Hand-over after the visit to a toy retail chain.

They want an infrared robot puppy with its own handset, for children of five to ten. Simple animated dogs bore children within a week. This one should sit, stand up, lie on its belly, do push-ups, shuffle, bark and sing, light its eyes and notice a stroke on the head. They plan 100,000 sets a year and want a factory cost of at most 12 euros a set, without cells.

Size and mass:
- Sitting, the dog fits a box insert 250 mm long, 160 mm wide and 220 mm high.
- The handset is at most 170 x 70 x 30 mm and has a separate key for each of at least 15 commands.
- Dog and handset together stay under 750 g with cells.

Movement:
- A leg swings through a quarter turn in 0.7 s or less.
- The dog gets up from lying on a carpet that grips its paws.
- It stays standing when switched off, and the switch stops it even if its electronics hang.

Power: the dog runs at 6 V, and both units take round household cells to IEC sizes. Opening a cell cover needs a tool, and no small part may come loose while cells are changed. A cell put in backwards must do no harm.

Handling, without lasting damage:
- a leg forced round with 0.7 N m at shoulder or hip
- 30 N sideways on a paw
- 30 N outward near the tip of an ear
- 20 N along the tail, because children will carry it that way

It lives indoors, on floors with dust and hair. EN 71-1 and EN IEC 62115 apply, and their buyer asked in particular about fingers between moving limbs.

## Design

**How many motors does a puppy need?**

Standing up, lying down and push-ups all need the front legs to move independently of the back legs. None of them needs left to move without right. So I compare one motor with cranks, two drives and four.

One motor ties hips to shoulders in a fixed rhythm, which gives a walk but no push-up. Four drives give everything, but a drive with its motor lying across the trunk takes about 55 mm of width. Two side by side on one axle would put the bearing faces 119 mm apart. With 38 mm of leg outside each face, the dog would be 195 mm wide against 160. Two more motors also work against the 12 euros. I take two identical drives, each turning a cross shaft with a rigid leg at both ends. Knees and ankles are styling.

The shafts lie 75 mm apart. The forelegs measure 95 mm from axis to sole, the hind legs 84. With the legs horizontal, their lowest parts hang about 25 mm below the axes and the belly 31.5 mm, so the dog really lies on its belly. Both pairs swing in nearly one plane. They meet beyond -52° at the shoulders and +62° at the hips, so the controller has to keep them apart.

**Torque, speed and the ratio between them**

I reckon with 500 g for the dog. With its legs spread, the front paws carry about 55 per cent of 4.9 N, or 2.7 N. On a floor with friction of 0.8, the worst leg angle asks 2.7 N x 0.095 m x 1.28 = 0.33 N m.

A brushed 130 can motor is the cheapest that comes close: 1.9 mN m at 8,500 rpm on 6 V. Spur gears at 60 per cent efficiency then need at least 0.33 / (0.0019 x 0.6) = 289 to 1. A quarter turn in 0.7 s is 21.4 rpm, which allows at most 397 to 1. Three stages of 10:44 and one of 10:36 give 307 to 1, hence 0.35 N m and 166°/s with 6 V at the motor. A worm would hold a pose better, but at 35 per cent efficiency and the same ratio it gives only 0.2 N m.

In a line, the four centre distances add up to 59 mm, and both drives share 75 mm. I fold the train over two 2 mm steel pins. The fast stages have module 0.5; the last has module 0.8 and is 6 mm wide. Acetal and nylon wheels alternate, so unlike plastics run together. A closed ABS case keeps grease in and hair out.

**A leg that gives way**

A child will turn the legs by hand, so the output wheel drives the shaft through a clutch. Six greased ridges with 40° flanks sit on a nylon disc at a mean radius of 8.5 mm. A spring of 1.3 mm wire presses the wheel into them with about 50 N, and 55 N as it rides over. Sliding friction adds some 8 N, so it slips near 63 N x 8.5 mm x 1.03 = 0.55 N m; with stickier grease I expect up to 0.7. Stalled on its cells, the motor could reach about 0.7 N m, so a clutch that slips at 0.55 protects the wheels from it too.

The angle sensor sits on the cross shaft, behind the clutch, so a slip doesn't lose the leg's position. The shaft is 6 mm C45 with one flat that clocks legs, clutch and sensor alike.

For 30 N sideways on a paw, the leg carries a 26 mm ring that meets a pad on the trunk after 0.3 mm. The ring sees up to 30 x 83 / 13 = 190 N; it takes the bending off the hub, but leaves up to 190 + 30 = 220 N of pull on the hub's screw.

**Trunk, head and ears**

With left and right trunk halves, the legs could only go on after closing, and no drive could be tried with its legs. I split the trunk horizontally, 6 mm below the axes. Half bearings that stand on the belly shell let each axle drop in complete with its legs, and the back shell closes them from above.

The head is fixed and splits into face and skull. Driven ears would need a third motor, so they hang on free pivots and swing as the dog moves. The pivots slant, and a straight-pull mould can't form their bores; drilling them in a jig saves two slides.

The black visor lets light out through 29 dots for each eye. The speaker sits behind the mouth, the infrared receiver looks out at the crown, and a copper foil under the crown senses a stroke.

**Cells, switch and wires**

Four AA cells in series give 6 V and lie across the belly between the axles. Shoulders beside each plus contact hold off a reversed cell. The handset takes two AAA cells. AA cells would add 4 mm to its 26 mm and use up the whole 30. Its 19 keys are one silicone mat with carbon pills over pads on the board, which costs less than 19 switches.

The chest button latches a small switch, which itself holds on the main transistor, so releasing it cuts the drives whatever the controller does. No wire crosses a moving joint. Seven wires pass through the hollow neck, with a spare loop so that the back can lie beside the belly while they are plugged in.

**Making it and closing it**

At 100,000 sets, shells, legs and gears are injection moulded. Shell walls are 1.6 to 1.8 mm, thicker round the ears' pivots, with draft and rounded inside corners. Tail and soles are TPE, for grip and give. The contacts are stamped, the shafts turned and milled, and the key mat is pressed over its pills.

Each axle is built and fitted with its legs first. Contacts, axles, chest plate and main board then go into the belly shell, and everything is plugged in and tried in the open. The back, already carrying tail, collar and head, closes with four screws from below. Service runs the same way in reverse.

**Against the brief**

- Sitting size: met, about 225 x 140 x 194 mm against 250 x 160 x 220.
- Handset: met, 150 x 60 x 26 mm against 170 x 70 x 30, with 19 keys against 15.
- Mass: met on estimate, 585 g for the set. It may turn out at 655 g, still under 750.
- Quarter turn: met in the air, at 90 / 245 = 0.37 s plus gear drag against 0.7. Lifting the dog takes up to 0.33 of the 0.7 N m stalled on the cells, which leaves at least 245 x 0.53 = 130°/s, or 0.69 s: thin, so to be tested.
- The tricks: lying flat is met by the leg ranges; sitting needs its balance over the hind heels worked out; shuffling, push-ups, sounds, eyes and the response to a stroke are to be tested. The moves run on stored angles, without a tilt sensor.
- Getting up on carpet: to be tested. 0.35 N m against 0.33 is thin, and friction of 1 asks 0.36. A 570 g dog would ask 0.37, which the motor gives only briefly. If it fails to get up, it needs a stronger motor or less weight.
- Standing when off: to be tested; it relies on gear friction, with no brake. If the legs creep, one must be added.
- Switch: met by the wiring.
- 6 V and IEC cells: met.
- Cell covers: met. Each needs a screwdriver, and its screw stays captive; contacts are staked, their springs soldered.
- Reversed cell: to be tested. In the dog the shoulders stand only 0.6 mm proud of the plus plate; the handset relies on its circuit. Tolerances and circuit are still to be worked out.
- Leg forced with 0.7 N m: to be tested, since the slip torque may reach just that; the spring must then be softer.
- Paw, 30 N sideways: to be tested, after the 1.6 mm floor under the hub's screw is calculated for 220 N.
- Ear, 30 N: to be tested. With plain walls of 1.6 mm in the ear and 1.8 in the skull, I would expect lasting strain round the pivot from 30 to 35 N. So the ear is 2.6 mm thick inside the ring that bears on the skull, and a flat seat makes the skull about 3 mm thick under the screw. Bending stress falls with the square of the thickness, by 2.6 times in the ear and 2.8 in the skull, which puts these walls' limit near 30 x 2.6 = 78 N. Pin, screw or ring may give sooner and have yet to be calculated, and sink marks may show on the ear.
- Tail, 20 N: to be tested; only a soft barb holds it, and if that slips, the root needs a screw.
- Dust and hair: the gear cases are closed, but the trunk has no seals; to be tested. Hubs that catch hair will need them.
- EN 71-1 and EN IEC 62115: missed as to fingers between moving limbs; the rest is to be tested. Closing legs pass through finger-sized gaps, and though the clutch limits the pinch to about 0.7 / 0.095 = 7 N at the forepaws, it is several times that near the axles. There must be room for a child's finger between the legs, and between forepaws and cheeks, in every pose, sitting included. Which leg shapes and stop angles give that and still allow the tricks has to be worked out before release; the model doesn't have this room yet. The controller also needs a watchdog that cuts the drives if the program hangs; there is none in the model yet.
- Cost: not costed, so the 12 euros isn't shown; parts, tools and labour must be priced before release. Two equal drives, brushed motors, moulded gears, free ears and the one-piece key mat serve it.

One weakness lies outside the brief. If a child holds one foreleg and pushes its neighbour with 30 N, the shaft carries 30 x 0.083 = 2.5 N m. The steel takes that, at about 170 MPa in the clip's groove against 0.58 x 340 = 197 for normalised C45. The acetal hub sees some 2,500 / 1.8 / (1.2 x 17) = 68 MPa on the narrow land beside the flat, about its strength, so it needs a wider land or a stronger plastic, and then a test as well.

design.py (build123d, millimetres) builds the pieces and their assembly, and ends with product, the parts list, where each made piece names the folder of its shop programs. Part 1 of 3:

FILE: design.py
"""An infrared stunt puppy with its handset. X forward, Y to the dog's left, Z up."""

import functools
import math
from bisect import bisect
from itertools import accumulate

from build123d import *


# Mouldings in general
WALL = 1.8
THIN_WALL = 1.4
DRAFT = 0.7
LEAN = 1.5  # draft of the sculpted skins at their parting lines
SHUT_OFF = 3  # lean of the edges of windows, along which the halves of a mould meet
CORNER, RIB_ROOT = 0.8, 0.4  # radii of the inside corners between walls, and at the roots of ribs
PLAY = 0.1
RELIEF = 0.6  # depth of grooves and panels
HAIRLINE, HAIRLINE_DEPTH = 0.8, 0.4
LIP_HEIGHT = 1.5  # tongue and groove in the head's and trunk's seams

# Tapping screws, 2.6 x 8 in the shells and 2.3 x 7 in boards and gear cases
SHELL_SCREW, SMALL_SCREW = (2.6, 8), (2.3, 7)
PILOT, SMALL_PILOT = 2.0, 1.8
CLEARANCE, SMALL_CLEARANCE = 2.9, 2.6
BOSS, SMALL_BOSS = 5.2, 4.6
WELL_BORE, WELL, WELL_FLOOR = 5.4, 8.0, 1.6

# Pose and axes; leg angles count from straight down, paw forward
AXIS_HEIGHT = 67.0
WHEELBASE = 75
FORE_ANGLE, HIND_ANGLE = 52.7, 55
FORE_RANGE, HIND_RANGE = (-52, 110), (-90, 62)  # just beyond -52 and 62 the pairs of legs meet, beyond 110 forepaws and cheeks

# Skins are steered by rows: x, half width (or y0, y1), z0, z1, widest line, fullness above, fullness below.
# Head: x runs through the muzzle, the seam lies at x = 0
HEAD_AT, HEAD_TILT = (30, 0, 80), 20
SEAM_ROW = (0, 43, -46, 46, -1, 2.1, 2.2)
FACE_ROWS = (SEAM_ROW, (8, 42.7, -45.7, 45.7, -1, 2.1, 2.2), (25, 41, -41.5, 41, -8.5, 2.1, 2.3), (37, 39.6, -34, 22, -8, 2.1, 2.3),
             (47, 35, -28, 21, -4, 2.1, 2.3), (58, 27, -18, 20, 2, 2.1, 2.2), (65, 13, -3, 13, 5, 2, 2))
SKULL_ROWS = ((-40, 18, -17, 19, 1, 2, 2), (-26, 34, -36, 40, 0, 2.1, 2.1), (-8, 42.7, -45.7, 45.7, -1, 2.1, 2.2), SEAM_ROW)
HEAD_SCREWS = ((2, 0, 30.5), (22, 30, -19), (22, -30, -19))  # where well and boss meet
VISOR_EDGE = ((12, 0, 44), (11, 9, 43.5), (7.5, 19, 41), (6, 30, 33), (13, 38, 20), (29, 34.6, 14.8), (39, 21, 18.8), (40, 0, 22.8))
VISOR_APEX, VISOR_PROUD = (-4, 0, 23.6), 0.3  # the visor sits in a cone from this point
VISOR_RIM, VISOR_RIM_END = 1.4, -13
VISOR_TILT = 25  # of the cone's axis, along which the visor goes in
GATE_TAB_AT, GATE_TAB = (17, 18.4, -16.5), (4.4, 1.2)  # its foot takes the visor's gate, in free air behind the brow
NOSE_EDGE = ((56, 0, 20), (57, 9, 19), (59, 14, 15), (63, 10, 10), (65, 0, 8))
NOSE_APEX, NOSE_PROUD, NOSE_SCREW = (40, 0, 11), 1.1, (51.5, 0, 14)
MOUTH_AT, MOUTH_SIZE = -9, (18, 1.6)
EYE_AT, EYE_TILT, EYE_SPACING = (28, 0, 36), 45, 33
EYE_DOTS = (".#####.", "#######", "#####.#", "#####.#", ".#####.")
DOT, DOT_PITCH, EYE_DROP = 2.3, 2.9, -1
PIPE_PLAY = 0.3  # room for the 29 light pipes of an eye, which enter the visor at once
LENS_SIZE, LENS_WALL = (21.4, 17), 1.3
BAFFLE_DEPTH, BAFFLE_FLOOR = -20, -8.5
VISOR_SCREWS, EYE_BOARD_SCREWS = ((0, 4), (0, -6)), ((17, -13), (-17, -13))
CROWN_WINDOW, CROWN_SEAT, CROWN_TILT = 9, 43.4, 9
CROWN_OPENING, CROWN_LEDGE = (6.4, 8), 1.2  # the receiver looks out between the ledges that carry the window
CROWN_SLOTS = ((0, -11, 38), (7.5, -12, 38.5), (-7.5, -12, 38.5))  # y, x of the front end, z of the rear end
PINHOLE_AT = 6
RECEIVER_SIZE, RECEIVER_AT = (7, 6, 3.2), (-4.5, 0, 37.6)
SPEAKER, SPEAKER_RIM, SPEAKER_DEPTH, SPEAKER_AT, SPEAKER_SCREWS = 28, 2.4, 5, (47, 0, -6), 19
NECK, NECK_BORE, NECK_FOOT = 50, 30, -45
COLLAR_BASE, COLLAR_TOP, COLLAR_HEIGHT, COLLAR_LIP = 63, 54, 10.5, 1.6
NECK_DECK = NECK_FOOT - COLLAR_LIP
NECK_SCREW_CIRCLE, NECK_WAY = 10.5, 13

# Ears: x down the ear, y forward, z along the pivot
EAR_AT, EAR_RISE, EAR_SWEEP = (16, -33.5, 103.5), 30, 25
EAR_ROWS = ((-15, -10, 9, -2, 7, 0, 2.2, 2.5), (-3, -20, 23, -2, 12, 0, 2.2, 2.5), (12, -22, 28, -2, 15, 0, 2.2, 2.5), (26, -20, 16, -2, 14, 0, 2.2, 2.5),
            (37, -18, 10, -2, 11, 0, 2.2, 2.5), (49, -14, 14, -2, 8, 0, 2.2, 2.5), (55, -6, 9, -2, 4, 0, 2.2, 2.5))
EAR_DROOP, EAR_WALL, EAR_PAD = 1 / 15, 1.6, 2.6  # the pad is the thicker wall inside the ring
EAR_PIN, EAR_BORE, EAR_SHOULDER, EAR_PIN_END = 5.2, 5.5, -1.5, -4.9
EAR_RING = 17  # it bears on the skull when the ear is pulled

# Trunk, from the shoulder axis
SEAM = -6
TRUNK_ROWS = ((-106, 29, -17, 9, SEAM, 2.9, 3), (-97, 35.5, -29, 26, SEAM, 3.3, 3.5), (-73, 35.5, -31, 42, SEAM, 3.5, 4.5),
              (-49, 35, -31, 31, SEAM, 3.4, 4.5), (-27, 35, -31, 27, SEAM, 3.2, 4.5), (-5, 35, -31, 36, SEAM, 3, 4.5),
              (18, 35, -31, 32, SEAM, 2.8, 3.8), (33, 31, -21, 22, SEAM, 2.6, 3.2), (39.5, 16, -14, 4, SEAM, 2.4, 2.4))
NECK_ROOT = (2, 36, 31)  # centre and half axes of the oval from which the neck rises
SADDLE = ((-8, 20), (-24, 20), (-37, 12))
BACK_CHANNEL = ((-1, 25.2), (-10, 25.8), (-25, 27.6), (-39, 27.6), (-52, 26.7), (-66, 25.4), (-77, 25), (-87, 24.2), (-95.5, 21), (-99.5, 13), (-101, 0))
CHANNEL_WIDTH, CHANNEL_DEPTH = 4, 0.5  # a shallow band from the neck round the rump
TRUNK_SCREWS = ((12.5, 29.2, -2.5), (12.5, -29.2, -2.5), (-96.5, 17, 4), (-96.5, -17, 4))
PAD_FACE, HUB_SEAT = 32, 8.4  # inner face and half width of the hub bearings
THRUST_PAD, THRUST_RING, THRUST_FACE, THRUST_GAP = 28, 26, 35.7, 0.3  # on trunk and leg; they meet when a paw is pushed sideways
PLATE_SIZE, PLATE_FOOT, PLATE_FRONT, PLATE_BACK, PLATE_RADIUS, PLATE_CORNER, PLATE_SCREWS = (32, 33), -17.5, 42, 30, 55, 3, 12.4
BUTTON, BUTTON_SEAT = 17, 38.5
SWITCH_SIZE, SWITCH_TOP, SWITCH_TRAVEL, PLUNGER, PLUNGER_GRIP = (5.8, 5.8, 5), 9, 1.8, 2.8, 1.6  # self-locking push switch
BUTTON_BOARD_SIZE = (40, 12)
MAIN_BOARD_SIZE, MAIN_BOARD_AT = (50, 32), (20, 0, -3)
BOARD, WIRE_PITCH = 1.0, 2.2
HARNESS_LEADS, SENSOR_LEADS, BUTTON_LEADS = (0, -8), (-12.4, -8.2), (6, 4.2)  # rows of solder holes
TAIL_AT, TAIL_RISE, TAIL_BOSS, TAIL_BOSS_TILT, TAIL_ROOT = (-92, 0, 35), 35, 16.6, 22, 7
TAIL_ROWS = ((-5, 6, -8, 0, -4, 2.6, 2.6), (7, 6, -1, 7, 3, 2.6, 2.6), (21, 7, 4, 12, 8, 3, 3), (32, 11, -7, 0, -3, 3, 3),
             (41, 11, -6, 1, -2, 3, 3), (45, 5, -4, 1, -1, 2.4, 2.4))
TAIL_SLOT = ((9, 0), (11, 1.5), (21, 2.5), (32, 4.6), (36.5, 3), (37.5, 0))

# Legs: x down the leg, y forward, z outward from the seam
ARM_ROWS = ((-23, -5, 13, -4, 4, 0, 2.2, 3), (-11, -18, 27, -9, 12, 0, 2.2, 3.4), (7, -23, 29, -12, 17, 0, 2.3, 3.4),
            (20, -25, 14, -13, 16, 0, 2.4, 3.2), (31, -25, 3, -13, 13, 0, 2.6, 3), (47, -25, 2, -13, 13.5, 0, 2.7, 2.8))
SHIN_ROWS = ((39, -22, -1, -11, 11, 0, 2.6, 2.6), (50, -23, 0, -12, 13, 0, 2.6, 2.6), (62, -16, 1, -12, 12, 0, 2.6, 2.6), (78, -10, 6, -12, 12, 0, 2.6, 2.6))
THIGH_ROWS = ((-26, -9, 15, -4, 5, 0, 2.2, 3), (-16, -22, 25, -10, 11, 0, 2.2, 3.6), (1, -26, 28, -14, 13, 0, 2.2, 3.6),
              (17, -30, 18, -15, 11, 0, 2.4, 3.4), (30, -32, 4, -15, 11, 0, 2.9, 3.2))
CALF_ROWS = ((22, -26, 2, -12, 8, 0, 3, 3), (31, -29, 0, -14, 10, 0, 3, 3), (42, -33, -6, -14, 11, 0, 3, 3), (51, -36, -10, -14, 11, 0, 3, 3))
HOCK_ROWS = ((43, -30, -12, -11, 9, 0, 2.6, 2.6), (55, -30, -12, -11, 9, 0, 2.6, 2.6), (69, -22, -6, -11, 10, 0, 2.6, 2.6))
# Paws: x forward, y up from the floor
PAW_ROWS = ((-17, 5, 18, -10, 10, 0, 3, 3), (-14, -2, 27, -16.5, 16.5, 0, 3.2, 3.2), (-3, -7, 30, -17, 17, 0, 3.4, 3.4), (6, -6, 28, -17, 17, 0, 3.4, 3.4),
            (9, -5, 18, -16, 16, 0, 3.4, 3.4), (16, -5, 23, -17, 17, 0, 3.2, 3.2), (22, -3, 18, -16.5, 16.5, 0, 3, 3), (23, 3, 11, -12, 12, 0, 2.6, 2.6))
TOE_ROWS = ((4, 3, 16, -6, 6, 0, 2.6, 2.6), (11, -3, 22, -8, 8, 0, 2.6, 2.6), (19, -3, 22, -8, 8, 0, 2.6, 2.6), (24.5, -2, 17, -7.5, 7.5, 0, 2.4, 2.4),
            (25, 3, 11, -4.5, 4.5, 0, 2.2, 2.2))
SOLE, SOLE_RIBS, TREADS, TREAD = 5.6, ((-10, 1), (13, 18)), (-6, 1, 8, 15), 4
SOLE_POCKET, SOLE_FLOOR = (-10.5, 18, 3.6, 12.4), 2.8  # to each side of the ribs
ANKLE_AT, ANKLE, ANKLE_END, ANKLE_WIDTH = (1, 21.5), 17, 14.4, 21
PAW_SCREW, THIGH_SCREW = (9.5, 12, 3), (-8, 14, -6)
KNEE, KNEE_DISC, KNEE_STEM = 16.4, 1.4, 8.6
KNEE_KEY = (1.2, 8.4)  # across the disc's stem
LEG_WALL, LEG_MIDDLE, LEG_RELIEF = 1.6, 1.0, 0.5
SEAM_KNEE = 24  # above this the leg's seam curves in toward the trunk
LEGS = {
    "fore": dict(track=49, ring=2.4, top=-23, sweep=8, paw=(95, 2, 0), knee=(35, -10, 14.6), limbs=((ARM_ROWS, 45), (SHIN_ROWS, None)),
                 groove=((-18, 6.7), (-8, 5), (5, 11), (9, 10), (9, 19), (10.2, 19), (10.2, 1), (13, -12), (20, -20), (19, -21), (11.8, -12.5),
                         (9, 1.5), (6, 4), (-8, 0), (-18, 2.5))),
    "hind": dict(track=53, ring=2.9, top=-26, sweep=11, paw=(84, -7, 11), knee=(22, -20, 11.4), limbs=((THIGH_ROWS, 28), (CALF_ROWS, 49), (HOCK_ROWS, None)),
                 groove=((-21, 11), (-15, 8.6), (-8, 6.3), (4, 2.4), (8, -8), (2.5, -10), (-1, -2.5), (-5.5, -1.5), (-9, -6.2), (-14, -5.2), (-17, -1.7),
                         (-17.5, 3), (-22, 6))),
}

# Drive: x toward the trunk's middle, y up, z along the cross shaft
FINE, COARSE, SHIFT, BACKLASH = 0.5, 0.8, 0.3, 0.1
PINION_TEETH, WHEEL_TEETH, OUTPUT_TEETH = 10, 44, 36
RATIO = (WHEEL_TEETH / PINION_TEETH) ** 3 * OUTPUT_TEETH / PINION_TEETH
FINE_CENTRES, COARSE_CENTRES = FINE * (PINION_TEETH + WHEEL_TEETH) / 2, COARSE * (PINION_TEETH + OUTPUT_TEETH) / 2
UPPER_PIN_ANGLE, LOWER_PIN_ANGLE, MOTOR_ANGLE = 50, -64, -38
GEAR_PIN, GEAR_PIN_LENGTH, GEAR_PIN_AT, GEAR_COLLAR = 2, 24, 1.8, 3.9
MOTOR_FACE, CASE_FLOOR, CASE_SPLIT, LID_TOP, DRUM_ROOF, DRUM_TOP = -2, -0.2, 15.2, 16.8, 23.3, 24.9
PINION_Z, OUTPUT_Z = (2.5, 7.5), (16.6, 22.6)
FIRST_Z, SECOND_Z, THIRD_Z = (4.5, 7, 10.9, 11.3), (8, 10.5, 14.5, 15), (11.5, 14.5, 22.4, 23.1)  # wheel, pinion, thrust collar, end
OUTPUT_ROOM, WHEEL_ROOM, MOTOR_ROOM, CASE_WALL = 15.6, 12, 10.1, 1.5
INTERFERENCE, LAND = 0.04, 1.2  # of pinions (over the knurl), hubs and the chest button on what carries them
DISC_INTERFERENCE = 0.08
MOTOR_SIZE, MOTOR_SHAFT, MOTOR_TAGS = (20, 15, 25), (2, 9.5), 8.2  # 130 can motor
SLEEVE_END, STRAP, STRAP_SCREWS = -12, 12.8, ((-1, 12.7), (-1, -12.7))
CASE_LUGS = ((-13, -15), (-9, 17.7), (27, 19.5), (29, -9))
SHAFT, SHAFT_FLAT, SHAFT_LENGTH, SHAFT_CHAMFER = 6, 1.5, 90, 0.6  # the flat faces the paws and clocks legs, clutch and sensor
SHAFT_JOURNAL = (-4, 0)  # left round: it runs in the case, and the bush stands on its end
CLIP_GROOVE, CLIP, CLIP_SIZE, CLIP_MOUTH = 5, 0.7, 11, 4.1  # DIN 6799 5
CLIP_KEY, CLIP_ROOM = (1.8, 3.4, -1.8, 1.8), 0.3  # the key in its mouth; how far the disc can be pressed on past its groove
BUSH, BUSH_FLANGE, BUSH_TOP, DISC_JOURNAL = 8.4, 12, 11, 3
SPRING_SEAT, SPRING_TOP, WHEEL_HUB = 1, 14, 12.2
CLUTCH, CLUTCH_FACE, CLUTCH_TOP, CLUTCH_RING, CLUTCH_TEETH, CLUTCH_RISE = 21.6, 19.2, 21.4, (6.6, 10.4), 6, 0.8
CLUTCH_FLANK = 40  # to the disc's face, in the middle of the ring
DISC_SHOULDER = DRUM_ROOF - 0.2
CLIP_AT = DISC_SHOULDER + DISC_JOURNAL
SPRING_WIRE, SPRING, SPRING_COILS, SPRING_FREE = 1.3, 11.6, 4, 20.5
HUB, HUB_FLANGE, HUB_KEY, HUB_MASTER, HUB_STUB = 12, 15, 9.6, 4.4, 5.6
HUB_Y = (27.2, 30, 31.5, 35.9, 46.2, 52)  # inner end, flange, flange, shoulder, end of the key, outer end
PRESS_POST = (7.6, 5.6)
SENSOR_SIZE, SENSOR_SEAT, SENSOR_POST, SENSOR_STUB, SENSOR_FLOAT = (16, 16, 3.4), -6, (-12.2, 0), 4.2, 0.2

# Cell bays: x along the door's slide, z inward from its outer face; cells to IEC LR6 and LR03
DOOR, LUG, LUG_REACH = 1.5, 4.6, 1.7
DOOR_SCREW, DOOR_SCREW_THREAD, DOOR_SCREW_WAIST, DOOR_SCREW_HEAD, DOOR_SCREW_SEAT = (2.5, 8), 3, 1.8, (5, 2.1), 2.3  # captive, M2.5
DOOR_BOSS, KEEPER_PILOT, INSERT = 7.6, 2.05, (3.5, 4)
CONTACT_ROOM, CONTACT_FOOT, CONTACT_BEND, STRIP, PADDLE = 2.3, 3.4, 1.0, 0.3, 6.4
CELL_SPRING, CELL_SPRING_WIRE, CELL_SPRING_FREE = (PADDLE, 4), 0.5, 7.5  # conical: 5 N as fitted, 3.5 N on the shortest AA cell, and solid before it yields
POLE_GUARD, POLE_GUARD_FOOT, POLE_GUARD_PROUD = (3.4, 5.3), -1.8, 0.6  # shoulders that only a plus pip (5.5 at most, 1 high at least) reaches between
TAB, TAB_REACH, TAB_HOLE, TAB_END = 3.5, 3, 1.5, 1.3
BAYS = {"AA": dict(d=14.3, length=50.3, pip=5.1, count=4, pitch=14.6, height=9.7, turn=0, slide=5, hook=2, rib=22, lugs=(-1, 1), guard=True),
        "AAA": dict(d=10.3, length=44.3, pip=3.7, count=2, pitch=10.6, height=8.1, turn=90, slide=3, hook=3.2, rib=5.3, lugs=(), guard=False)}
DOG_BAY_AT, HANDSET_BAY_AT = (-WHEELBASE / 2, 0, -31.5), (91.5, 0, 0)

# Handset: x from its front end, z from the floor
HANDSET_AT = (101.5, -14.8, 0)
HANDSET_EDGE = ((1, 7.5), (14, 22), (46, 30), (68, 21), (96, 21), (113, 24), (147, 15), (151, 6))
HANDSET_SEAM, HANDSET_SHOULDER, HANDSET_TOP, HANDSET_BEVEL, HANDSET_WALL = 11, 20.5, 24, 2.5, 1.6  # the flanks are one bevel
HANDSET_BREAK, HANDSET_SLOPE = 118, 9  # the top falls away toward the tail
HANDSET_SCREWS = ((14.5, 8.5, 13), (14.5, -8.5, 13), (131, 7, 11), (131, -7, 11))
HANDSET_POSTS = ((58.5, 17), (58.5, -17), (113, 15), (113, -15))
HANDSET_BOARD_EDGE, HANDSET_BOARD_AT = ((10.6, 12), (17, 20.5), (46, 26), (66, 18.5), (119, 18)), 18
MAT, KEY_TOP, KEY_GAP, KEY_CORNER = 1.0, 26, 0.2, 3.6
KEY_TRAVEL, PILL, PILL_BOSS = 0.8, (3, 0.5), 4.6
AIR_WAY, AIR_WAYS = (1.2, 0.4), (25, 36, 47, 71.3, 85.5, 99.5, 111)  # grooves under the mat that vent every key
KEY_SKIRT, KEY_HOLLOW = 0.65, ((0, 0.45), (0.65, 0.4), (1.55, -0.5))  # the hollow: height over the board, growth of the key's outline
EMITTER_AT = 8.6
EMITTER_BEND, EMITTER_PITCH = 13.5, 2.54  # its legs are bent up into the board
PAD_CENTRE, PAUSE_KEY = 36, 12.4
PETAL = ((-0.2, -8.2), (4.4, -7), (8.6, 0), (4.4, 7), (-0.2, 8.2))
CORNER_KEYS = (((17.5, 12.5), (21.5, 8.5), (32.5, 16), (31.5, 19), (22.5, 18.8)), ((38.5, 17.5), (50, 9), (54, 12), (52.5, 17.5), (40.5, 22)))
TUNE_KEY, TRICK_KEY = ((-6, -6.5), (-2, -8.6), (7.6, 0), (-2, 8.6), (-6, 6.5)), ((-6.2, 12), (6.2, 5.8), (5.8, 17), (-5.8, 17))
KEY_ROWS, MODE_KEY_AT = (71.3, 85.5, 99.5), 108.5
FLANK_LINE = ((24, 20.2), (45.5, 24.8), (58.6, 19.4))
BEVEL_LINES = (((24, 22.6), (45.8, 28), (57, 23.4)), ((100, 19.8), (113, 22), (134, 16.4), (135, 15.4), (144, 13.2)))
CHEEK, LOZENGE = ((5, 6.6), (11, 6), (22.3, 20.3), (15.9, 19.2)), ((7.8, 8.2), (10.6, 7.6), (18.9, 18.3), (15.9, 17.8))
TAIL_RAIL, ARROW_SLOT = ((0.5, 13), (25, 10.3), (25, 12.4), (0.5, 18.6)), ((9, 2.3), (23, 1.1))
ARROW = ((121, 0), (116, 9), (118, 11), (126, 10), (131, 4), (149, 1.5))

# Keyed plugs and their sockets, to JST's sizes
SERIES = {"XH": dict(pitch=2.5, ends=4.9, thick=5.75, long=7, mated=9.8), "PH": dict(pitch=2, ends=3.9, thick=4.8, long=7.6, mated=9.6),
          "SH": dict(pitch=1, ends=3, thick=2.9, long=4.25, mated=6.25)}
CONNECTORS = {"Cell": ("XH", 2, "top"), "Drive": ("PH", 5, "side"), "Head": ("SH", 7, "side"), "Button": ("SH", 2, "side"),
              "Skull": ("SH", 4, "top"), "Lead": ("SH", 2, "top")}  # series, ways, entry
EDGE_SOCKETS = {"fore": ("Drive", -15.2), "hind": ("Drive", -2.1), "head": ("Head", 10), "button": ("Button", 18.8)}  # along the main board's top edge
SOCKET_MOUTH = MAIN_BOARD_SIZE[1] / 2 - 0.75
BACK_SOCKETS = {"cells": ("Cell", "main", (-18, 4)), "skull": ("Skull", "eye", (10, 2)), "speaker": ("Lead", "eye", (8, -13)),
                "handset": ("Lead", "handset", (42, 0))}  # on the backs of the boards
HARNESS_COIL = (13, 10)  # radius, and depth under the neck's deck


def slope(degrees):
    return math.tan(math.radians(degrees))


def polar(r, degrees, centre=(0, 0)):
    return centre[0] + r * math.cos(math.radians(degrees)), centre[1] + r * math.sin(math.radians(degrees))


def both_sides(half):
    """An outline from its half on +y."""
    return [*half, *((p[0], -p[1], *p[2:]) for p in half[::-1] if p[1])]


def mirrored(points):
    return [(x, -y) for x, y in points[::-1]]


UPPER_PIN = polar(COARSE_CENTRES, UPPER_PIN_ANGLE)
LOWER_PIN = polar(FINE_CENTRES, LOWER_PIN_ANGLE, UPPER_PIN)
MOTOR_AXIS = polar(FINE_CENTRES, MOTOR_ANGLE, UPPER_PIN)
X, Y, Z = Vector(1, 0, 0), Vector(0, 1, 0), Vector(0, 0, 1)
HEAD = Location(HEAD_AT, (0, HEAD_TILT, 0))
EYE = Location(Plane(EYE_AT, x_dir=Y, z_dir=X.rotate(Axis.Y, -EYE_TILT)))
TAIL = Location(Plane(TAIL_AT, x_dir=(-X).rotate(Axis.Y, TAIL_RISE), z_dir=Z.rotate(Axis.Y, TAIL_RISE)))
TAIL_SEAT = Location(TAIL_AT, (0, -TAIL_BOSS_TILT, 0))
FORWARD = Location(Plane.YZ)  # for flat pieces that face forward
HANDSET_TAIL = Location((HANDSET_BREAK, 0, HANDSET_TOP), (0, HANDSET_SLOPE, 0))


def ear_axis(side):
    """The pivot of the right (-1) or left (1) ear, with z outward, in the trunk."""
    out = (Y * side).rotate(Axis.X, side * EAR_RISE).rotate(Axis.Z, side * EAR_SWEEP)
    return Location(Plane((EAR_AT[0], -side * EAR_AT[1], EAR_AT[2]), x_dir=out * out.Z - Z, z_dir=out))


def peg(d, at, way, length, draft=DRAFT):
    """A round post or hole, d across where it starts, that widens along its way."""
    plane, far = Plane(at, z_dir=way), d / 2 + length * slope(draft)
    return Solid.make_cone(d / 2, far, length, plane) if draft else Solid.make_cylinder(d / 2, length, plane)


def blunt(solid, way, radius=CORNER):
    """A solid with the edges of its far end rounded."""
    return solid.fillet(radius, max(solid.faces(), key=lambda face: face.center().dot(way)).edges())


def rooted(room, posts, radius=RIB_ROOT):
    """A room less the posts that stand in it, each with a fillet round its foot."""
    for post in posts:
        rest = room - post
        room = rest.fillet(radius, new_edges(room, post, combined=rest))
    return room


def cut_off(room, at, out, corner):
    """A part of a leg, or the room in it, up to an end that has draft to both sides of the seam; in the room its corner is rounded."""
    room = room - past(at, out, Z)
    ends = [edge for face in room.faces().filter_by(GeomType.PLANE) if face.normal_at().dot(out) > 0.99 for edge in face.edges()]
    return room.fillet(corner, [edge for edge in ends if edge.geom_type != GeomType.LINE]) if corner else room


def root_fillet(d, at, way, radius=CORNER):
    """The fillet round the foot of a post that stands on a flat wall; it runs out inside the post's draft."""
    edge = d / 2 - PLAY / 4
    with BuildPart() as ring:
        with BuildSketch(Plane.XZ):
            Polygon(*rectangle(edge - 0.3, edge + radius, -0.3, radius), align=None)
            with Locations((edge + radius, radius)):
                Circle(radius, mode=Mode.SUBTRACT)
        revolve(axis=Axis.Z)
    return Plane(at, z_dir=way).location * ring.part


def block(x0, x1, y0, y1, z0, z1):
    return Solid.make_box(abs(x1 - x0), abs(y1 - y0), abs(z1 - z0), Plane((min(x0, x1), min(y0, y1), min(z0, z1))))


def rectangle(x0, x1, y0, y1):
    (x0, x1), (y0, y1) = sorted((x0, x1)), sorted((y0, y1))
    return [(x0, y0), (x1, y0), (x1, y1), (x0, y1)]


def hub_key():
    """A hexagon with one corner cut off, so that a leg goes on in one way only."""
    corner = HUB_KEY / math.sqrt(3)
    half = (corner - HUB_MASTER) * math.sqrt(3)
    return [(HUB_MASTER, -half), (HUB_MASTER, half), *(polar(corner, a) for a in range(60, 360, 60))]


def grown(points, by):
    """A polygon with every side moved outward."""
    ring = [Vector(p) for p in points]
    hand = math.copysign(1, sum(a.cross(b).Z for a, b in zip(ring, ring[1:] + ring[:1])))
    outs = [(b - a).normalized().cross(Z) * hand for a, b in zip(ring, ring[1:] + ring[:1])]
    return [tuple(p + (a + b) * (by / (1 + a.dot(b))))[:2] for p, a, b in zip(ring, outs[-1:] + outs, outs)]


def outline(points, z, by=0.0, radius=0.0):
    wire = Wire.make_polygon([(x, y, z) for x, y in grown(points, by)])
    return Face(wire).fillet_2d(radius + by, wire.vertices()).outer_wire() if radius else wire


def prism(points, z0, z1, draft=DRAFT, radius=0.0, by=0.0):
    """A polygon carried from z0 to z1, widening by its draft."""
    if not draft:
        return Solid.extrude(Face(outline(points, z0, by, radius)), Z * (z1 - z0))
    return Solid.make_loft([outline(points, z0, by, radius), outline(points, z1, by + abs(z1 - z0) * slope(draft), radius)], ruled=True)


def rib(x0, x1, y0, y1, tip, root):
    return prism(rectangle(x0, x1, y0, y1), tip, root)


def d_bore(narrow, wide, play, draft=0.5):
    """The cross shaft's section, larger by a play; it widens from one level to the other."""
    way = Z * math.copysign(1, wide - narrow)
    return peg(SHAFT + play, (0, 0, narrow), way, abs(wide - narrow), draft) & prism(rectangle(-SHAFT, SHAFT_FLAT, -SHAFT, SHAFT), narrow, wide, draft, by=play / 2)


def d_grip(end, mouth, tight=INTERFERENCE):
    """A bore that is tight on the shaft for its whole length: four lands without draft, two at the edges of the flat and two opposite."""
    lands = [block(0, SHAFT, s * LAND, s * 2 * LAND, end, mouth) for s in (1, -1)]
    lands += [block(0, SHAFT, -LAND / 2, LAND / 2, end, mouth).rotate(Axis.Z, a) for a in (135, -135)]
    lead_in = d_bore(mouth + 0.5, mouth, -PLAY, 30)
    return (d_bore(end, mouth, 0.02) - lands) + d_bore(end, mouth, -tight, 0) + lead_in


def past(at, out, pull):
    """All that lies beyond a face which has draft to both sides of the parting."""
    plane, far = Plane(at, x_dir=pull, z_dir=out), 100
    corners = [(0, 0), (far, -far * slope(DRAFT)), (far, far), (-far, far), (-far, -far * slope(DRAFT))]
    return Solid.extrude(Face(Wire.make_polygon([plane.from_local_coords((x, -far, z)) for x, z in corners])), plane.y_dir * 2 * far)


def blend(rows, t):
    """The row at t (0 to 1) on the smooth curve that the rows steer."""
    k = min(3, len(rows) - 1)
    spans = len(rows) - k
    knots = [0] * k + [i / spans for i in range(spans + 1)] + [1] * k
    first = min(int(t * spans), spans - 1)
    d = list(rows[first:first + k + 1])
    for r in range(1, k + 1):
        for j in range(k, r - 1, -1):
            f = (t - knots[first + j]) / (knots[first + j + k + 1 - r] - knots[first + j])
            d[j] = [a + f * (b - a) for a, b in zip(d[j - 1], d[j])]
    return d[k]


def laid(rows, wall, closed):
    """The rows moved in by a wall, with a tip at each closed end. A room runs past an open end."""
    rows, out = [r if len(r) == 8 else (r[0], -r[1], *r[1:]) for r in rows], []
    for k, r in enumerate(rows):
        a, b = rows[max(k - 1, 0)], rows[min(k + 1, len(rows) - 1)]
        way = (k == 0) - (k == len(rows) - 1)
        shut = way and closed[way < 0]
        steps = [wall * (0.6 if shut else min(math.hypot(1, (b[i] - a[i]) / (b[0] - a[0])), 1.6)) for i in range(1, 5)]
        x, y = r[0] + way * (wall if shut else -abs(wall) / 2), (r[1] + r[2]) / 2
        out.append((min(x, rows[-1][0] - wall - 0.5) if closed[1] and way >= 0 else x, min(r[1] + steps[0], y - 0.5), max(r[2] - steps[1], y + 0.5),
                    min(r[3] + steps[2], r[5] - 0.5), max(r[4] - steps[3], r[5] + 0.5), *r[5:]))
    first, last = ([(r[0], (r[1] + r[2]) / 2, (r[1] + r[2]) / 2, r[5], r[5], *r[5:])] for r in (out[0], out[-1]))
    return first * closed[0] + out + last * closed[1]


def stations(rows, wall, closed):
    """Rows at even steps along a skin."""
    rows = laid(rows, wall, closed)
    t0, t1 = 0.004 * closed[0], 1 - 0.004 * closed[1]
    ts = [t0 + (t1 - t0) * k / 200 for k in range(201)]
    fine = [blend(rows, t) for t in ts]
    run = [0, *accumulate(sum(math.hypot(b[0] - a[0], b[i] - a[i]) for i in range(1, 5)) for a, b in zip(fine, fine[1:]))]
    count = len(rows) * (2 + sum(closed))
    spots = [(min(bisect(run, s := run[-1] * k / count), 200) - 1, s) for k in range(count + 1)]
    return [blend(rows, ts[i] + (ts[i + 1] - ts[i]) * (s - run[i]) / (run[i + 1] - run[i])) for i, s in spots]


def section(row, lean=0.0, lift=0.0):
    x, y0, y1, z0, z1, mid, above, below = row
    points = []
    for k in range(32):
        c, s = polar(1, (k - 7) * 360 / 32)
        n, high = (above, z1 - mid) if s > 0 else (below, mid - z0)
        r = (abs(s) ** n + abs(c) ** n) ** (-1 / n)
        points.append((x, (y0 + y1) / 2 + ((y1 - y0) / 2 - slope(lean) * high * abs(r * s)) * r * c, mid + lift + high * r * s))
    return Wire([Edge.make_spline(points, periodic=True, parameters=list(range(33)))])


def body(rows, wall=0.0, closed=(True, True), lean=LEAN, seam=lambda x: 0):
    """A smooth solid along x; with a wall, the room inside it."""
    return Solid.make_loft([section(r, lean, seam(r[0])) for r in stations(rows, wall, closed)])


def lip(rim, way, groove=False):
    """The tongue on a shell's rim, or the groove for it; rim(wall) is the outline that far inside the skin."""
    outer, inner, high = (0.85, 2.8, LIP_HEIGHT + 0.2) if groove else (0.95, 1.75, LIP_HEIGHT)
    return Solid.extrude(Face(rim(outer), [rim(inner)]).moved(Location(-way * groove)), way * (high + groove))


def well(at, way, length=70, collar=1.0):
    """The tube in which a screw is sunk; its end takes the boss that it meets at 'at'."""
    return peg(WELL, Vector(at) + way * collar, -way, length, 0.5)


def well_bore(at, way, length=70):
    seat = Vector(at) - way * WELL_FLOOR
    return [peg(WELL_BORE, seat, -way, length, 0.5), peg(CLEARANCE, seat, way, WELL_FLOOR, 0), peg(BOSS + 0.3, at, way, 6)]


def pilot(at, way, depth, d=PILOT):
    """A cored hole for a tapping screw, with its lead-in."""
    return peg(d, at, way, depth, -0.6).fuse(peg(d + 0.6, at, way, 0.4, -45))


def teeth(module, count, shift):
    """The outline of an involute spur gear, with a tooth on +x."""
    pitch = module * count / 2
    base, root, tip = pitch * math.cos(math.radians(20)), pitch + module * (shift - 1.25), pitch + module * (shift + (0.9 if shift > 0 else 1))
    involute = lambda r: math.degrees(math.tan(a := math.acos(min(base / r, 1))) - a)
    half = lambda r: math.degrees(module * (math.pi / 2 + 2 * shift * slope(20) - BACKLASH) / (2 * pitch)) + involute(pitch) - involute(r)
    radii, edges = [root + (tip - root) * k / 4 for k in range(5)], []
    for k in range(count):
        a = 360 * k / count
        up, down = [polar(r, a - half(r)) for r in radii], [polar(r, a + half(r)) for r in radii[::-1]]
        edges += [Edge.make_spline(up), Edge.make_line(up[-1], down[0]), Edge.make_spline(down),
                  Edge.make_line(down[-1], polar(root, a + 360 / count - half(root)))]
    return Face(Wire(edges))


# Head

@functools.cache
def face_skin(wall=0.0):
    return body(FACE_ROWS, wall, (False, True), 0)


@functools.cache
def skull_skin(wall=0.0):
    return body(SKULL_ROWS, wall, (True, False), 0)


def head_hull(skin, wall):
    """A half of the head with its neck."""
    past_seam = (-1 if skin is face_skin else 1) * wall / 4
    with BuildPart() as hull:
        add(skin(wall))
        add(peg(NECK - 2 * wall, (0, 0, NECK_FOOT - 5), Z, 24, 0).rotate(Axis.Z, 90))
        add(past((2 * past_seam, 0, NECK_FOOT + wall), -Z, X), mode=Mode.SUBTRACT)
        split(bisect_by=Plane.YZ.offset(past_seam), keep=Keep.TOP if skin is face_skin else Keep.BOTTOM)
        neck = hull.faces().filter_by(GeomType.CYLINDER).edges()
        if wall in (0, WALL):  # the inside corners: the neck's root outside, and its floor inside
            fillet(neck.filter_by(GeomType.ELLIPSE if wall else GeomType.BSPLINE), CORNER)
    return hull.part


def head_rim(wall):
    x, half, z0, z1, *rest = SEAM_ROW
    return section((x, wall - half, half - wall, z0 + wall, z1 - wall, *rest))


def head_lip(groove):
    return lip(head_rim, X, groove).cut(block(-9, 9, -30, 30, -60, -28), block(-9, 9, -6.5, 6.5, 30, 60))


def neck_bore():
    return peg(NECK_BORE + 0.4, (0, 0, NECK_FOOT - 2), Z, 6, 0).rotate(Axis.Z, 90)


def seat_cone(edge, apex, tilt, shrink=0.0):
    """The cone from a point through an outline on the skin, in which an insert sits."""
    apex, way = Vector(apex), X.rotate(Axis.Y, -tilt)
    ring = Edge.make_spline(both_sides(edge), periodic=True)
    rays = [ring.position_at((k + 0.5) / 48) - apex for k in range(48)]
    cuts = [[apex + way * shrink + ray * (d / ray.dot(way)) for ray in rays] for d in (4, 50)]
    return Solid.make_loft([Wire([Edge.make_spline(c, periodic=True, parameters=list(range(49)))]) for c in cuts], ruled=True)


def visor_cone(shrink=0.0):
    return seat_cone(VISOR_EDGE, VISOR_APEX, VISOR_TILT, shrink)


def nose_cone(shrink=0.0):
    return seat_cone(NOSE_EDGE, NOSE_APEX, 10, shrink)


def brow_boss():
    """The boss for the top screw, hung from the brow in a channel of two cheeks and a front wall."""
    x, _, z = HEAD_SCREWS[0]
    front, top, inner = x + 8, SEAM_ROW[3], BOSS / 2 - 1
    with BuildPart() as boss:
        add(peg(BOSS, HEAD_SCREWS[0], X, front - x))
        for side in (1, -1):  # the cheeks step back over the skull's well
            add([FORWARD * rib(side * inner, side * (inner + THIN_WALL), foot, top, rear, front) for foot, rear in ((z, x + 1.3), (z + WELL / 2 + 0.3, 0.3))])
        add(block(front - THIN_WALL, front, -inner, inner, z, top))
        add(face_skin(WALL / 2), mode=Mode.INTERSECT)
    return boss.part


def mouth():
    return FORWARD * prism(rectangle(-MOUTH_SIZE[0] / 2, MOUTH_SIZE[0] / 2, MOUTH_AT, MOUTH_AT + MOUTH_SIZE[1]), 52, 70, 1, 0.7)


def make_face_shell():
    x, _, z = SPEAKER_AT
    posts = [(x - SPEAKER_DEPTH, y, z) for y in (SPEAKER_SCREWS, -SPEAKER_SCREWS)]
    with BuildPart() as seat:  # for the speaker
        add(peg(SPEAKER + 2 * THIN_WALL, (x - SPEAKER_RIM, 0, z), X, 25))
        add(peg(SPEAKER + 0.2, SPEAKER_AT, -X, 5), mode=Mode.SUBTRACT)
        add(peg(SPEAKER - 2, SPEAKER_AT, X, 25, -DRAFT), mode=Mode.SUBTRACT)
    with BuildPart() as fittings:
        add([peg(SMALL_BOSS, at, X, 25) for at in posts])
        add([peg(BOSS, at, X, 30) for at in HEAD_SCREWS[1:]])
        add(well(NOSE_SCREW, -X, 20, WELL_FLOOR))
        add(FORWARD * rib(-2, 2, z + SPEAKER / 2, NOSE_SCREW[2] - 3, NOSE_SCREW[0] - 1, 70))
        add([FORWARD * rib(s * SPEAKER / 2, s * SPEAKER_SCREWS, z - 0.8, z + 0.8, x + 0.5, 70) for s in (1, -1)])
    with BuildPart() as room:
        add(rooted(head_hull(face_skin, WALL), [seat.part]))
        add(fittings.part, mode=Mode.SUBTRACT)
    with BuildPart() as shell:
        add(head_hull(face_skin, 0))
        add(room.part, mode=Mode.SUBTRACT)
        add(visor_cone() - face_skin(WALL + 1), mode=Mode.SUBTRACT)
        add(nose_cone() - face_skin(RELIEF + PLAY), mode=Mode.SUBTRACT)
        add(brow_boss())
        add([head_lip(True), neck_bore(), mouth()], mode=Mode.SUBTRACT)
        add([peg(BOSS + 0.4, NOSE_SCREW, X, 20), peg(CLEARANCE, NOSE_SCREW, -X, 3, 0)], mode=Mode.SUBTRACT)
        add([pilot(at, X, depth) for at, depth in zip(HEAD_SCREWS, (7, 16, 16))], mode=Mode.SUBTRACT)
        add([pilot(at, X, 9, SMALL_PILOT) for at in posts], mode=Mode.SUBTRACT)
        add(EYE * gate_tab(PLAY), mode=Mode.SUBTRACT)
    return shell.part


def crown_notch(by=0.0):
    half = CROWN_WINDOW / 2 + by
    return [(-half - 0.8, CROWN_SEAT), (half + 0.8, CROWN_SEAT), (half - 0.8, CROWN_SEAT + 4), (-half + 0.8, CROWN_SEAT + 4)]


def crown_opening():
    half, length = CROWN_OPENING[0] / 2, CROWN_OPENING[1]
    return FORWARD * prism(rectangle(-half, half, CROWN_SEAT - CROWN_LEDGE - 0.5, CROWN_SEAT + 1), -length, 2, 0.5)


def ear_pivots():
    return [HEAD.inverse() * ear_axis(side) for side in (-1, 1)]


def neck_key():
    return FORWARD * rib(-1.6, 1.6, NECK_FOOT - 2, NECK_FOOT + 4, -NECK_BORE / 2 - 2.2, 0)


def skull_moulding():
    half, z, ledge = RECEIVER_SIZE[1] / 2 + PLAY, RECEIVER_AT[2], CROWN_WINDOW / 2 + 1.7
    with BuildPart() as room:
        add(rooted(head_hull(skull_skin, WALL), [well(at, X) for at in HEAD_SCREWS]))
        add([FORWARD * rib(s * half, s * (half + 1.3), z - 0.5, z + 10, -0.5, -35) for s in (1, -1)], mode=Mode.SUBTRACT)
        add(FORWARD * rib(-ledge, ledge, CROWN_SEAT - CROWN_LEDGE, CROWN_SEAT + 5, 1, -20), mode=Mode.SUBTRACT)
        add([at * block(-25, 25, -25, 25, EAR_PIN_END + PLAY, 10) for at in ear_pivots()], mode=Mode.SUBTRACT)  # flat, thicker seats for the ears' screws
    with BuildPart() as wells:
        add([well(at, X) for at in HEAD_SCREWS])
        add(skull_skin(WALL / 2) + block(0, 30, -40, 40, -40, 40), mode=Mode.INTERSECT)
    with BuildPart() as slots:
        for y, front, rear in CROWN_SLOTS:  # their front ends are upright, and leave no lip under a stroking hand
            add(FORWARD * prism(rectangle(y - 2, y + 2, rear - 1, 50), -10, -30, 2, 1.5) & prism(rectangle(-40, front, y - 3, y + 3), 30, 55, 0, 2.5))
        add(skull_skin(RELIEF), mode=Mode.SUBTRACT)
    with BuildPart() as shell:
        add([head_hull(skull_skin, 0), wells.part])
        add(room.part, mode=Mode.SUBTRACT)
        add(slots.part, mode=Mode.SUBTRACT)
        add(head_lip(False))
        add([cut for at in HEAD_SCREWS for cut in well_bore(at, X)], mode=Mode.SUBTRACT)
        add([FORWARD * prism(crown_notch(PLAY), -CROWN_WINDOW - PLAY, 2, 0.5), crown_opening(), neck_bore(), neck_key()], mode=Mode.SUBTRACT)
        add(peg(1.6, (-35, 0, PINHOLE_AT), -X, 8, 0), mode=Mode.SUBTRACT)
    return shell.part


def make_skull_shell():
    with BuildPart() as shell:
        add(skull_moulding())
        add([at * peg(EAR_BORE, (0, 0, EAR_PIN_END - 1), Z, 8, 0) for at in ear_pivots()], mode=Mode.SUBTRACT)
    return shell.part


def eye_dots(side):
    """Both eyes have the same pattern."""
    return [(side * EYE_SPACING / 2 + (i - 3) * DOT_PITCH, EYE_DROP + (2 - j) * DOT_PITCH)
            for j, row in enumerate(EYE_DOTS) for i, dot in enumerate(row) if dot == "#"]


def dot_pegs(side, d):
    """The dots widen inward from the visor's curve, for draft."""
    return [peg(d, (x, y, 0.8 - x ** 2 / 100), -Z, 9) for x, y in eye_dots(side)]


def eye_skin(wall):
    return EYE.inverse() * face_skin(wall)


def eye_field(side):
    x, (w, h) = side * EYE_SPACING / 2, LENS_SIZE
    return rectangle(x - w / 2, x + w / 2, EYE_DROP - h / 2, EYE_DROP + h / 2)


def visor_blank():
    """The visor's outline carried along the eyes' axis; it blunts the edge over the muzzle."""
    edge = [(EYE.inverse() * Pos(p)).position for p in both_sides(VISOR_EDGE)]
    rings = [Wire([Edge.make_spline([(p.X * 1.05, p.Y + (1.5 if p.Y > -10 else 0.02 * (z - p.Z)), z) for p in edge], periodic=True,
                                    parameters=list(range(len(edge) + 1)))]) for z in (-30, 6)]
    return Solid.make_loft(rings, ruled=True)


@functools.cache
def visor_solid():
    return eye_skin(-VISOR_PROUD) & (EYE.inverse() * visor_cone(PLAY)) & visor_blank()


def visor_rim():
    """A step down to the face's skin along brow and temples; it runs out toward the muzzle."""
    face = max(visor_solid().faces(), key=lambda f: f.center().Z)
    edge, points = face.outer_wire(), []
    for k in range(48):
        p = edge.position_at(k / 48)
        inward = face.normal_at(p).cross(edge.tangent_at(k / 48))
        points.append((p + inward * VISOR_RIM * min(max((p.Y - VISOR_RIM_END) / 6, -0.6), 1), Vector(inward.X, inward.Y).normalized()))
    levels = []
    for lift, lean, follow in ((-26, -1.8, 0), (-2, -0.2, 1), (2, 0.2, 1), (6, 0.2, 0)):  # the step has 6 degrees of draft
        ring = [Vector(p.X, p.Y, lift + follow * p.Z) + inward * lean for p, inward in points]
        levels.append(Wire([Edge.make_spline(ring, periodic=True, parameters=list(range(49)))]))
    return block(-45, 45, -30, 30, -25.5, 5) - Solid.make_loft(levels, ruled=True) - eye_skin(0)


def gate_tab(by=0.0):
    """It hangs from the visor's brow; its upper face leans toward the cavity, and the others toward the core."""
    (x, y, foot), (width, thick), high = GATE_TAB_AT, GATE_TAB, 8
    lean = high * slope(SHUT_OFF)
    ends = [outline(rectangle(x - width / 2 - more, x + width / 2 + more, y - thick - 2 * more, y - more), z, by) for z, more in ((foot, 0), (foot + high, lean))]
    return Solid.make_loft(ends, ruled=True)


def make_visor():
    with BuildPart() as room:
        add(eye_skin(WALL))
        add([peg(SMALL_BOSS, (*at, BAFFLE_FLOOR), Z, 12) for at in VISOR_SCREWS], mode=Mode.SUBTRACT)
    with BuildPart() as visor:
        add(visor_solid())
        add([room.part, visor_rim()], mode=Mode.SUBTRACT)
        add(gate_tab() & eye_skin(2 * PLAY))
        add(dot_pegs(1, DOT) + dot_pegs(-1, DOT), mode=Mode.SUBTRACT)  # the light of the eyes leaves through these
        add([pilot((*at, BAFFLE_FLOOR), Z, 6.2, SMALL_PILOT) for at in VISOR_SCREWS], mode=Mode.SUBTRACT)
    return visor.part


def eye_lens(side):
    """A milky plate with a light pipe for each dot."""
    with BuildPart() as pipes:
        add(dot_pegs(side, DOT - PIPE_PLAY))
        add(eye_skin(-VISOR_PROUD), mode=Mode.INTERSECT)
    with BuildPart() as lens:
        add(prism(eye_field(side), -20, 10, -DRAFT, 2))
        add(eye_skin(WALL + PLAY / 2), mode=Mode.INTERSECT)
        add(pipes.part)
        add(eye_skin(WALL + LENS_WALL), mode=Mode.SUBTRACT)
    return lens.part


def make_left_eye_lens():
    return eye_lens(1)


def make_right_eye_lens():
    return eye_lens(-1)

def make_light_baffle():
    """Two light wells. Their inner walls run on as toes that bear on the face shell, so that two screws draw the visor into its seat."""
    inner = EYE_SPACING / 2 - LENS_SIZE[0] / 2 - 0.2
    with BuildPart() as baffle:
        for side in (1, -1):
            add(prism(eye_field(side), BAFFLE_DEPTH, 6, -0.5, 2, 0.2 + THIN_WALL + 0.2))
            add(prism(rectangle(side * (inner - 1.3), side * (inner + 0.3), -24, 20.5), BAFFLE_DEPTH, 6, -0.5))
        add([peg(SMALL_BOSS + 0.4, (*at, BAFFLE_DEPTH), Z, 8, -DRAFT) for at in EYE_BOARD_SCREWS])
        add(block(-inner + 0.7, inner - 0.7, -10, 7.4, BAFFLE_FLOOR - DOOR, BAFFLE_FLOOR))
        add([prism(eye_field(side), BAFFLE_DEPTH, 7, 0.5, 2, -0.7) for side in (1, -1)], mode=Mode.SUBTRACT)
        add([prism(eye_field(side), BAFFLE_DEPTH, 7, 0.5, 2, 0.1) - eye_skin(WALL + LENS_WALL) for side in (1, -1)], mode=Mode.SUBTRACT)
        add(eye_skin(WALL + PLAY / 2), mode=Mode.INTERSECT)
        with Locations(*VISOR_SCREWS):
            Cylinder(SMALL_CLEARANCE / 2, 30, mode=Mode.SUBTRACT)
        add([pilot((*at, BAFFLE_DEPTH), Z, 6.5, SMALL_PILOT) for at in EYE_BOARD_SCREWS], mode=Mode.SUBTRACT)
    return baffle.part


def make_nose():
    with BuildPart() as under:
        add(face_skin(RELIEF + PLAY / 2))
        add(peg(BOSS, NOSE_SCREW, X, 14), mode=Mode.SUBTRACT)
    with BuildPart() as nose:
        add(face_skin(-NOSE_PROUD))
        add(nose_cone(PLAY), mode=Mode.INTERSECT)
        add(under.part, mode=Mode.SUBTRACT)
        add(pilot(NOSE_SCREW, X, 7.5), mode=Mode.SUBTRACT)
    return nose.part


def make_crown_window():
    with BuildPart() as window:
        with BuildSketch(Plane.YZ):
            Polygon(*crown_notch(), align=None)
        extrude(amount=-CROWN_WINDOW)
        split(bisect_by=Plane((0, 0, SEAM_ROW[3] + 0.1), z_dir=Z.rotate(Axis.Y, -CROWN_TILT)), keep=Keep.BOTTOM)
    return window.part


def make_speaker_clamp():
    with BuildPart() as clamp:
        with BuildSketch():
            SlotCenterToCenter(2 * SPEAKER_SCREWS, 7)
            Circle(9)
            Circle(4, mode=Mode.SUBTRACT)
            with GridLocations(2 * SPEAKER_SCREWS, 0, 2, 1):
                Circle(SMALL_CLEARANCE / 2, mode=Mode.SUBTRACT)
        extrude(amount=DOOR)
    return clamp.part


def ear_seam(x):
    return -x * EAR_DROOP


def ear_room(wall):
    return body([(*r[:3], -9, r[4], -4, 2.5, 2.5) for r in EAR_ROWS], wall, seam=ear_seam)


def make_right_ear():
    foot = (0, 0, EAR_SHOULDER + 0.2)
    with BuildPart() as hollow:
        add(ear_room(EAR_WALL))
        add(peg(EAR_PIN + 2, foot, Z, 15), mode=Mode.SUBTRACT)
        add(peg(EAR_RING, foot, Z, 15) - peg(EAR_RING - 2.2, foot, Z, 15, -DRAFT), mode=Mode.SUBTRACT)
        add(peg(EAR_RING - 1, foot, Z, 15) - ear_room(EAR_PAD), mode=Mode.SUBTRACT)
    with BuildPart() as ear:
        add(body(EAR_ROWS, seam=ear_seam))
        add(hollow.part, mode=Mode.SUBTRACT)
        add(peg(EAR_PIN, (0, 0, EAR_PIN_END), Z, EAR_SHOULDER + 0.5 - EAR_PIN_END, 0.5))
        add(pilot((0, 0, EAR_PIN_END), Z, 12), mode=Mode.SUBTRACT)
    return ear.part


def make_left_ear():
    return mirror(make_right_ear(), Plane.XZ)


def make_collar():
    seat, top = COLLAR_BASE / 2 - 3, COLLAR_HEIGHT - COLLAR_LIP
    with BuildPart() as collar:
        with BuildSketch(Plane.XZ):
            with BuildLine():
                Polyline((COLLAR_TOP / 2 - 1, COLLAR_HEIGHT), (NECK_BORE / 2 + 0.2, COLLAR_HEIGHT), (NECK_BORE / 2 + 0.2, top),
                         (NECK / 2, top), (seat, 0), (COLLAR_BASE / 2, 0))
                TangentArc((COLLAR_BASE / 2, 0), (COLLAR_TOP / 2 - 1, COLLAR_HEIGHT), tangent=(-0.1, 1))
            make_face()
        revolve(axis=Axis.Z)
    return collar.part


def neck_screws():
    return [polar(NECK_SCREW_CIRCLE, a) for a in (0, 120, 240)]


NECK_GRIP = COLLAR_LIP + WALL + 0.25


def make_neck_clamp():
    """Its flange draws the head's neck and the collar down on the trunk."""
    with BuildPart() as clamp:
        add(peg(NECK_BORE - 0.2, (0, 0, 0), Z, NECK_GRIP))
        with BuildSketch(Plane.XY.offset(NECK_GRIP)):
            Circle(NECK_BORE / 2 + 4)
        extrude(amount=WALL)
        add(rib(-NECK_BORE / 2 - 2, -NECK_BORE / 2 + 1, -1.4, 1.4, COLLAR_LIP + 0.2, NECK_GRIP))
        add(peg(NECK_BORE - 2 * WALL, (0, 0, WALL), Z, 8), mode=Mode.SUBTRACT)
        add([peg(BOSS + 0.6, (*at, 8.5), -Z, 7) for at in neck_screws()])
        add(peg(NECK_WAY, (0, 0, 0), Z, 3, 0), mode=Mode.SUBTRACT)
        add([pilot((*at, 0), Z, 9) for at in neck_screws()], mode=Mode.SUBTRACT)
    return clamp.part


# Cell bays

def bay_size(cell):
    """Half the bay's length along the door's slide, half its width, and its height."""
    bay = BAYS[cell]
    across, along = bay["count"] * bay["pitch"] / 2 + PLAY, bay["length"] / 2 + CONTACT_ROOM
    return (*((along, across) if bay["turn"] else (across, along)), bay["height"] + bay["pitch"] / 2 + PLAY)


def cell_row(cell):
    """Where the cells lie: x across them, y along them, z = 0 on their axes."""
    return Location((0, 0, BAYS[cell]["height"]), (0, 0, BAYS[cell]["turn"]))


def end_wall(cell, k, end):
    """The wall at one end of cell k, with z into the bay."""
    bay = BAYS[cell]
    return cell_row(cell) * Location(Plane(((k - (bay["count"] - 1) / 2) * bay["pitch"], end * (bay["length"] / 2 + CONTACT_ROOM), 0), x_dir=X * end, z_dir=-Y * end))


def poles(cell, sign):
    """The walls that the cells' plus (1) or minus (-1) ends face."""
    return [end_wall(cell, k, sign * (-1) ** k) for k in range(BAYS[cell]["count"])]


def contact_places(cell):
    """The links that put the cells in series, and the two ends."""
    last = BAYS[cell]["count"] - 1
    return [end_wall(cell, k + 0.5, (-1) ** k) for k in range(last)], [end_wall(cell, k, -1) for k in (0, last)]


def bay_trough(cell, wall=0.0):
    bay = BAYS[cell]
    r, half = bay["pitch"] / 2 + PLAY + wall, bay["length"] / 2 + CONTACT_ROOM + wall
    side, foot = (bay["count"] - 1) * bay["pitch"] / 2, DOOR - bay["height"] - (0 if wall else 0.5)
    with BuildPart() as trough:
        with BuildSketch(Plane.XZ):
            with BuildLine():
                Polyline((side + r, 0), (side + r - foot * slope(DRAFT), foot), (-side - r + foot * slope(DRAFT), foot), (-side - r, 0))
                RadiusArc((-side - r, 0), (-side, r), r)
                Line((-side, r), (side, r))
                RadiusArc((side, r), (side + r, 0), r)
            make_face()
        extrude(amount=half + 1, both=True)
        add(prism(rectangle(-40, 40, -half, half), r, foot - 1, 0.5), mode=Mode.INTERSECT)
    return cell_row(cell) * trough.part


def door_screw(cell):
    """Where the door's boss meets the insert; the screw's thread begins just beyond."""
    return Vector(-bay_size(cell)[0] - 6, 0, DOOR_SCREW_SEAT + DOOR_SCREW[1] - DOOR_SCREW_THREAD - 0.2)


def door_edge(cell, with_slide=False):
    length, width, _ = bay_size(cell)
    return rectangle(-length - 11.5 - with_slide * BAYS[cell]["slide"], length + 8.5, -width - 1.3, width + 1.3)


def door_pocket(cell, by=0.0):
    at, r = door_screw(cell), DOOR_BOSS / 2
    return prism(rectangle(at.X - BAYS[cell]["slide"] - r - 0.2, at.X + r + 0.2, -r - 0.3, r + 0.3), at.Z + by, DOOR - 0.5 * (not by), DRAFT, r, by)


def door_catches(cell):
    """The hook at the door's end and the lugs between the cells at its sides: post, toe and the ledge under that, each as x0, x1, y0, y1."""
    bay, (length, width, _) = BAYS[cell], bay_size(cell)
    end, edge = length + 8.5, width + 1.3
    catches = [((end - bay["hook"], end, -5, 5), (end, end + bay["slide"] - 0.5, -5, 5), (end + 0.2, end + bay["slide"], -5.2, 5.2))]
    for x, s in ((k * bay["pitch"], s) for k in bay["lugs"] for s in (1, -1)):
        x0, x1, tip = x - LUG / 2, x + LUG / 2, edge + LUG_REACH
        catches.append(((x0, x1, s * (edge - 2.6), s * edge), (x0, x1, s * edge, s * tip), (x0 - 0.2, x1 + 0.2, s * (edge + 0.2), s * (tip + 0.2))))
    return catches


def catch_ways(cell):
    """Where posts and toes go in, and where the posts slide."""
    slide, top = BAYS[cell]["slide"], 2 * DOOR + 0.3
    ways = [rectangle(x0 - slide, x1 - back, *ys) for post, toe, _ in door_catches(cell) for (x0, x1, *ys), back in ((post, 0), (toe, slide))]
    return [prism(way, top, -1, 0, by=0.2) for way in ways]


def catch_windows(cell):
    """The rooms over the ledges."""
    return [prism(rectangle(*ledge), DOOR, 3 * DOOR + 5 * BAYS[cell]["guard"], 0.5) for _, _, ledge in door_catches(cell)]


def pole_guards(cell):
    """A cell that is put in the wrong way round stands on these, clear of the contact."""
    face, middle = STRIP + POLE_GUARD_PROUD, bay_trough(cell, THIN_WALL / 2)
    ribs = [Location(Plane.ZX) * rib(-0.4, face, s * POLE_GUARD[0], s * POLE_GUARD[1], POLE_GUARD_FOOT, bay_roof(cell)) for s in (1, -1)]
    return [(at * guard) & middle for at in poles(cell, 1) for guard in ribs]


def bay_walls(cell):
    """The bay's trough, the door's seat and the boss for the screw's insert."""
    at, high = door_screw(cell), INSERT[1] + 1.7
    with BuildPart() as seat:
        add([prism(door_edge(cell, True), 2 * DOOR, DOOR, 0, 2, 1.2), bay_trough(cell, THIN_WALL - PLAY)])
        fillet(seat.faces().filter_by(Plane.XY).sort_by(Axis.Z)[1].inner_wires().edges(), CORNER)
    return [seat.part, door_pocket(cell, THIN_WALL), peg(2 * INSERT[0], at + Z * high, -Z, high - 0.5)]


def bay_roof(cell):
    """How far the roof's outer face lies from the cells' axes."""
    return BAYS[cell]["pitch"] / 2 + THIN_WALL


def bay_cuts(cell):
    (links, ends), top = contact_places(cell), bay_roof(cell)
    slot = FORWARD * prism([(top - 2.4, 0), (top - CONTACT_BEND, 0), (top + 0.4, -CONTACT_BEND - 0.4), (top + 0.4, 1), (top - 2.4, 1)], -TAB / 2 - PLAY, TAB / 2 + PLAY, 0)
    return [prism(door_edge(cell, True), DOOR, -1, 0, 2, 0.2), bay_trough(cell), door_pocket(cell), *catch_ways(cell), *catch_windows(cell),
            peg(INSERT[0], door_screw(cell), Z, INSERT[1] + 0.5, 0), *(at * slot for at in links + ends)]


def cell_cradles(cell):
    bay = BAYS[cell]
    gaps = [(k - (bay["count"] - 2) / 2) * bay["pitch"] for k in range(bay["count"] - 1)]
    roof = bay["pitch"] / 2 + PLAY
    with BuildPart() as cradle:
        add(block(-2, 2, -19, 19, roof, roof + 0.5))
        add(rib(-0.7, 0.7, -18, 18, bay["d"] / 4 + 0.4, roof + 0.4))
        fillet(cradle.edges(Select.NEW), RIB_ROOT)
    return [cell_row(cell) * Pos(x, 0) * cradle.part for x in gaps]


def door(cell, keeper=DOOR_SCREW[0]):
    """The floor of its boss is tapped M2.5 as a keeper: once the screw's thread is through, only the waist lies there, and the screw stays with the door."""
    bay, length, at = BAYS[cell], bay_size(cell)[0], door_screw(cell)
    seat = Vector(at.X, 0, DOOR_SCREW_SEAT)
    with BuildPart() as lid:
        add(prism(door_edge(cell), 0, DOOR, 0, 2))
        add(peg(DOOR_BOSS, at, -Z, at.Z - 1))
        for post, toe, _ in door_catches(cell):
            add([block(*post, DOOR, 2 * DOOR), block(*toe, DOOR + PLAY, 2 * DOOR)])
        for y in (bay["rib"], -bay["rib"]):  # ribs that keep the cells up
            add(block(-length + bay["slide"] + 1.5, length - 3, y - 0.6, y + 0.6, DOOR, bay["height"] - bay["d"] / 2 - PLAY))
        add([peg(DOOR_SCREW_HEAD[0] + 0.4, seat, -Z, 4), peg(keeper, seat, Z, DOOR, 0), peg(CLEARANCE, seat + Z * DOOR, Z, 5)], mode=Mode.SUBTRACT)
        with BuildSketch():  # thumb grip
            with Locations((length - 6, 0)), GridLocations(2.5, 0, 4, 1):
                Rectangle(1.2, 9)
        extrude(amount=0.4, mode=Mode.SUBTRACT)
    return lid.part


def make_battery_door():
    return door("AA")


def make_handset_door():
    return door("AAA")
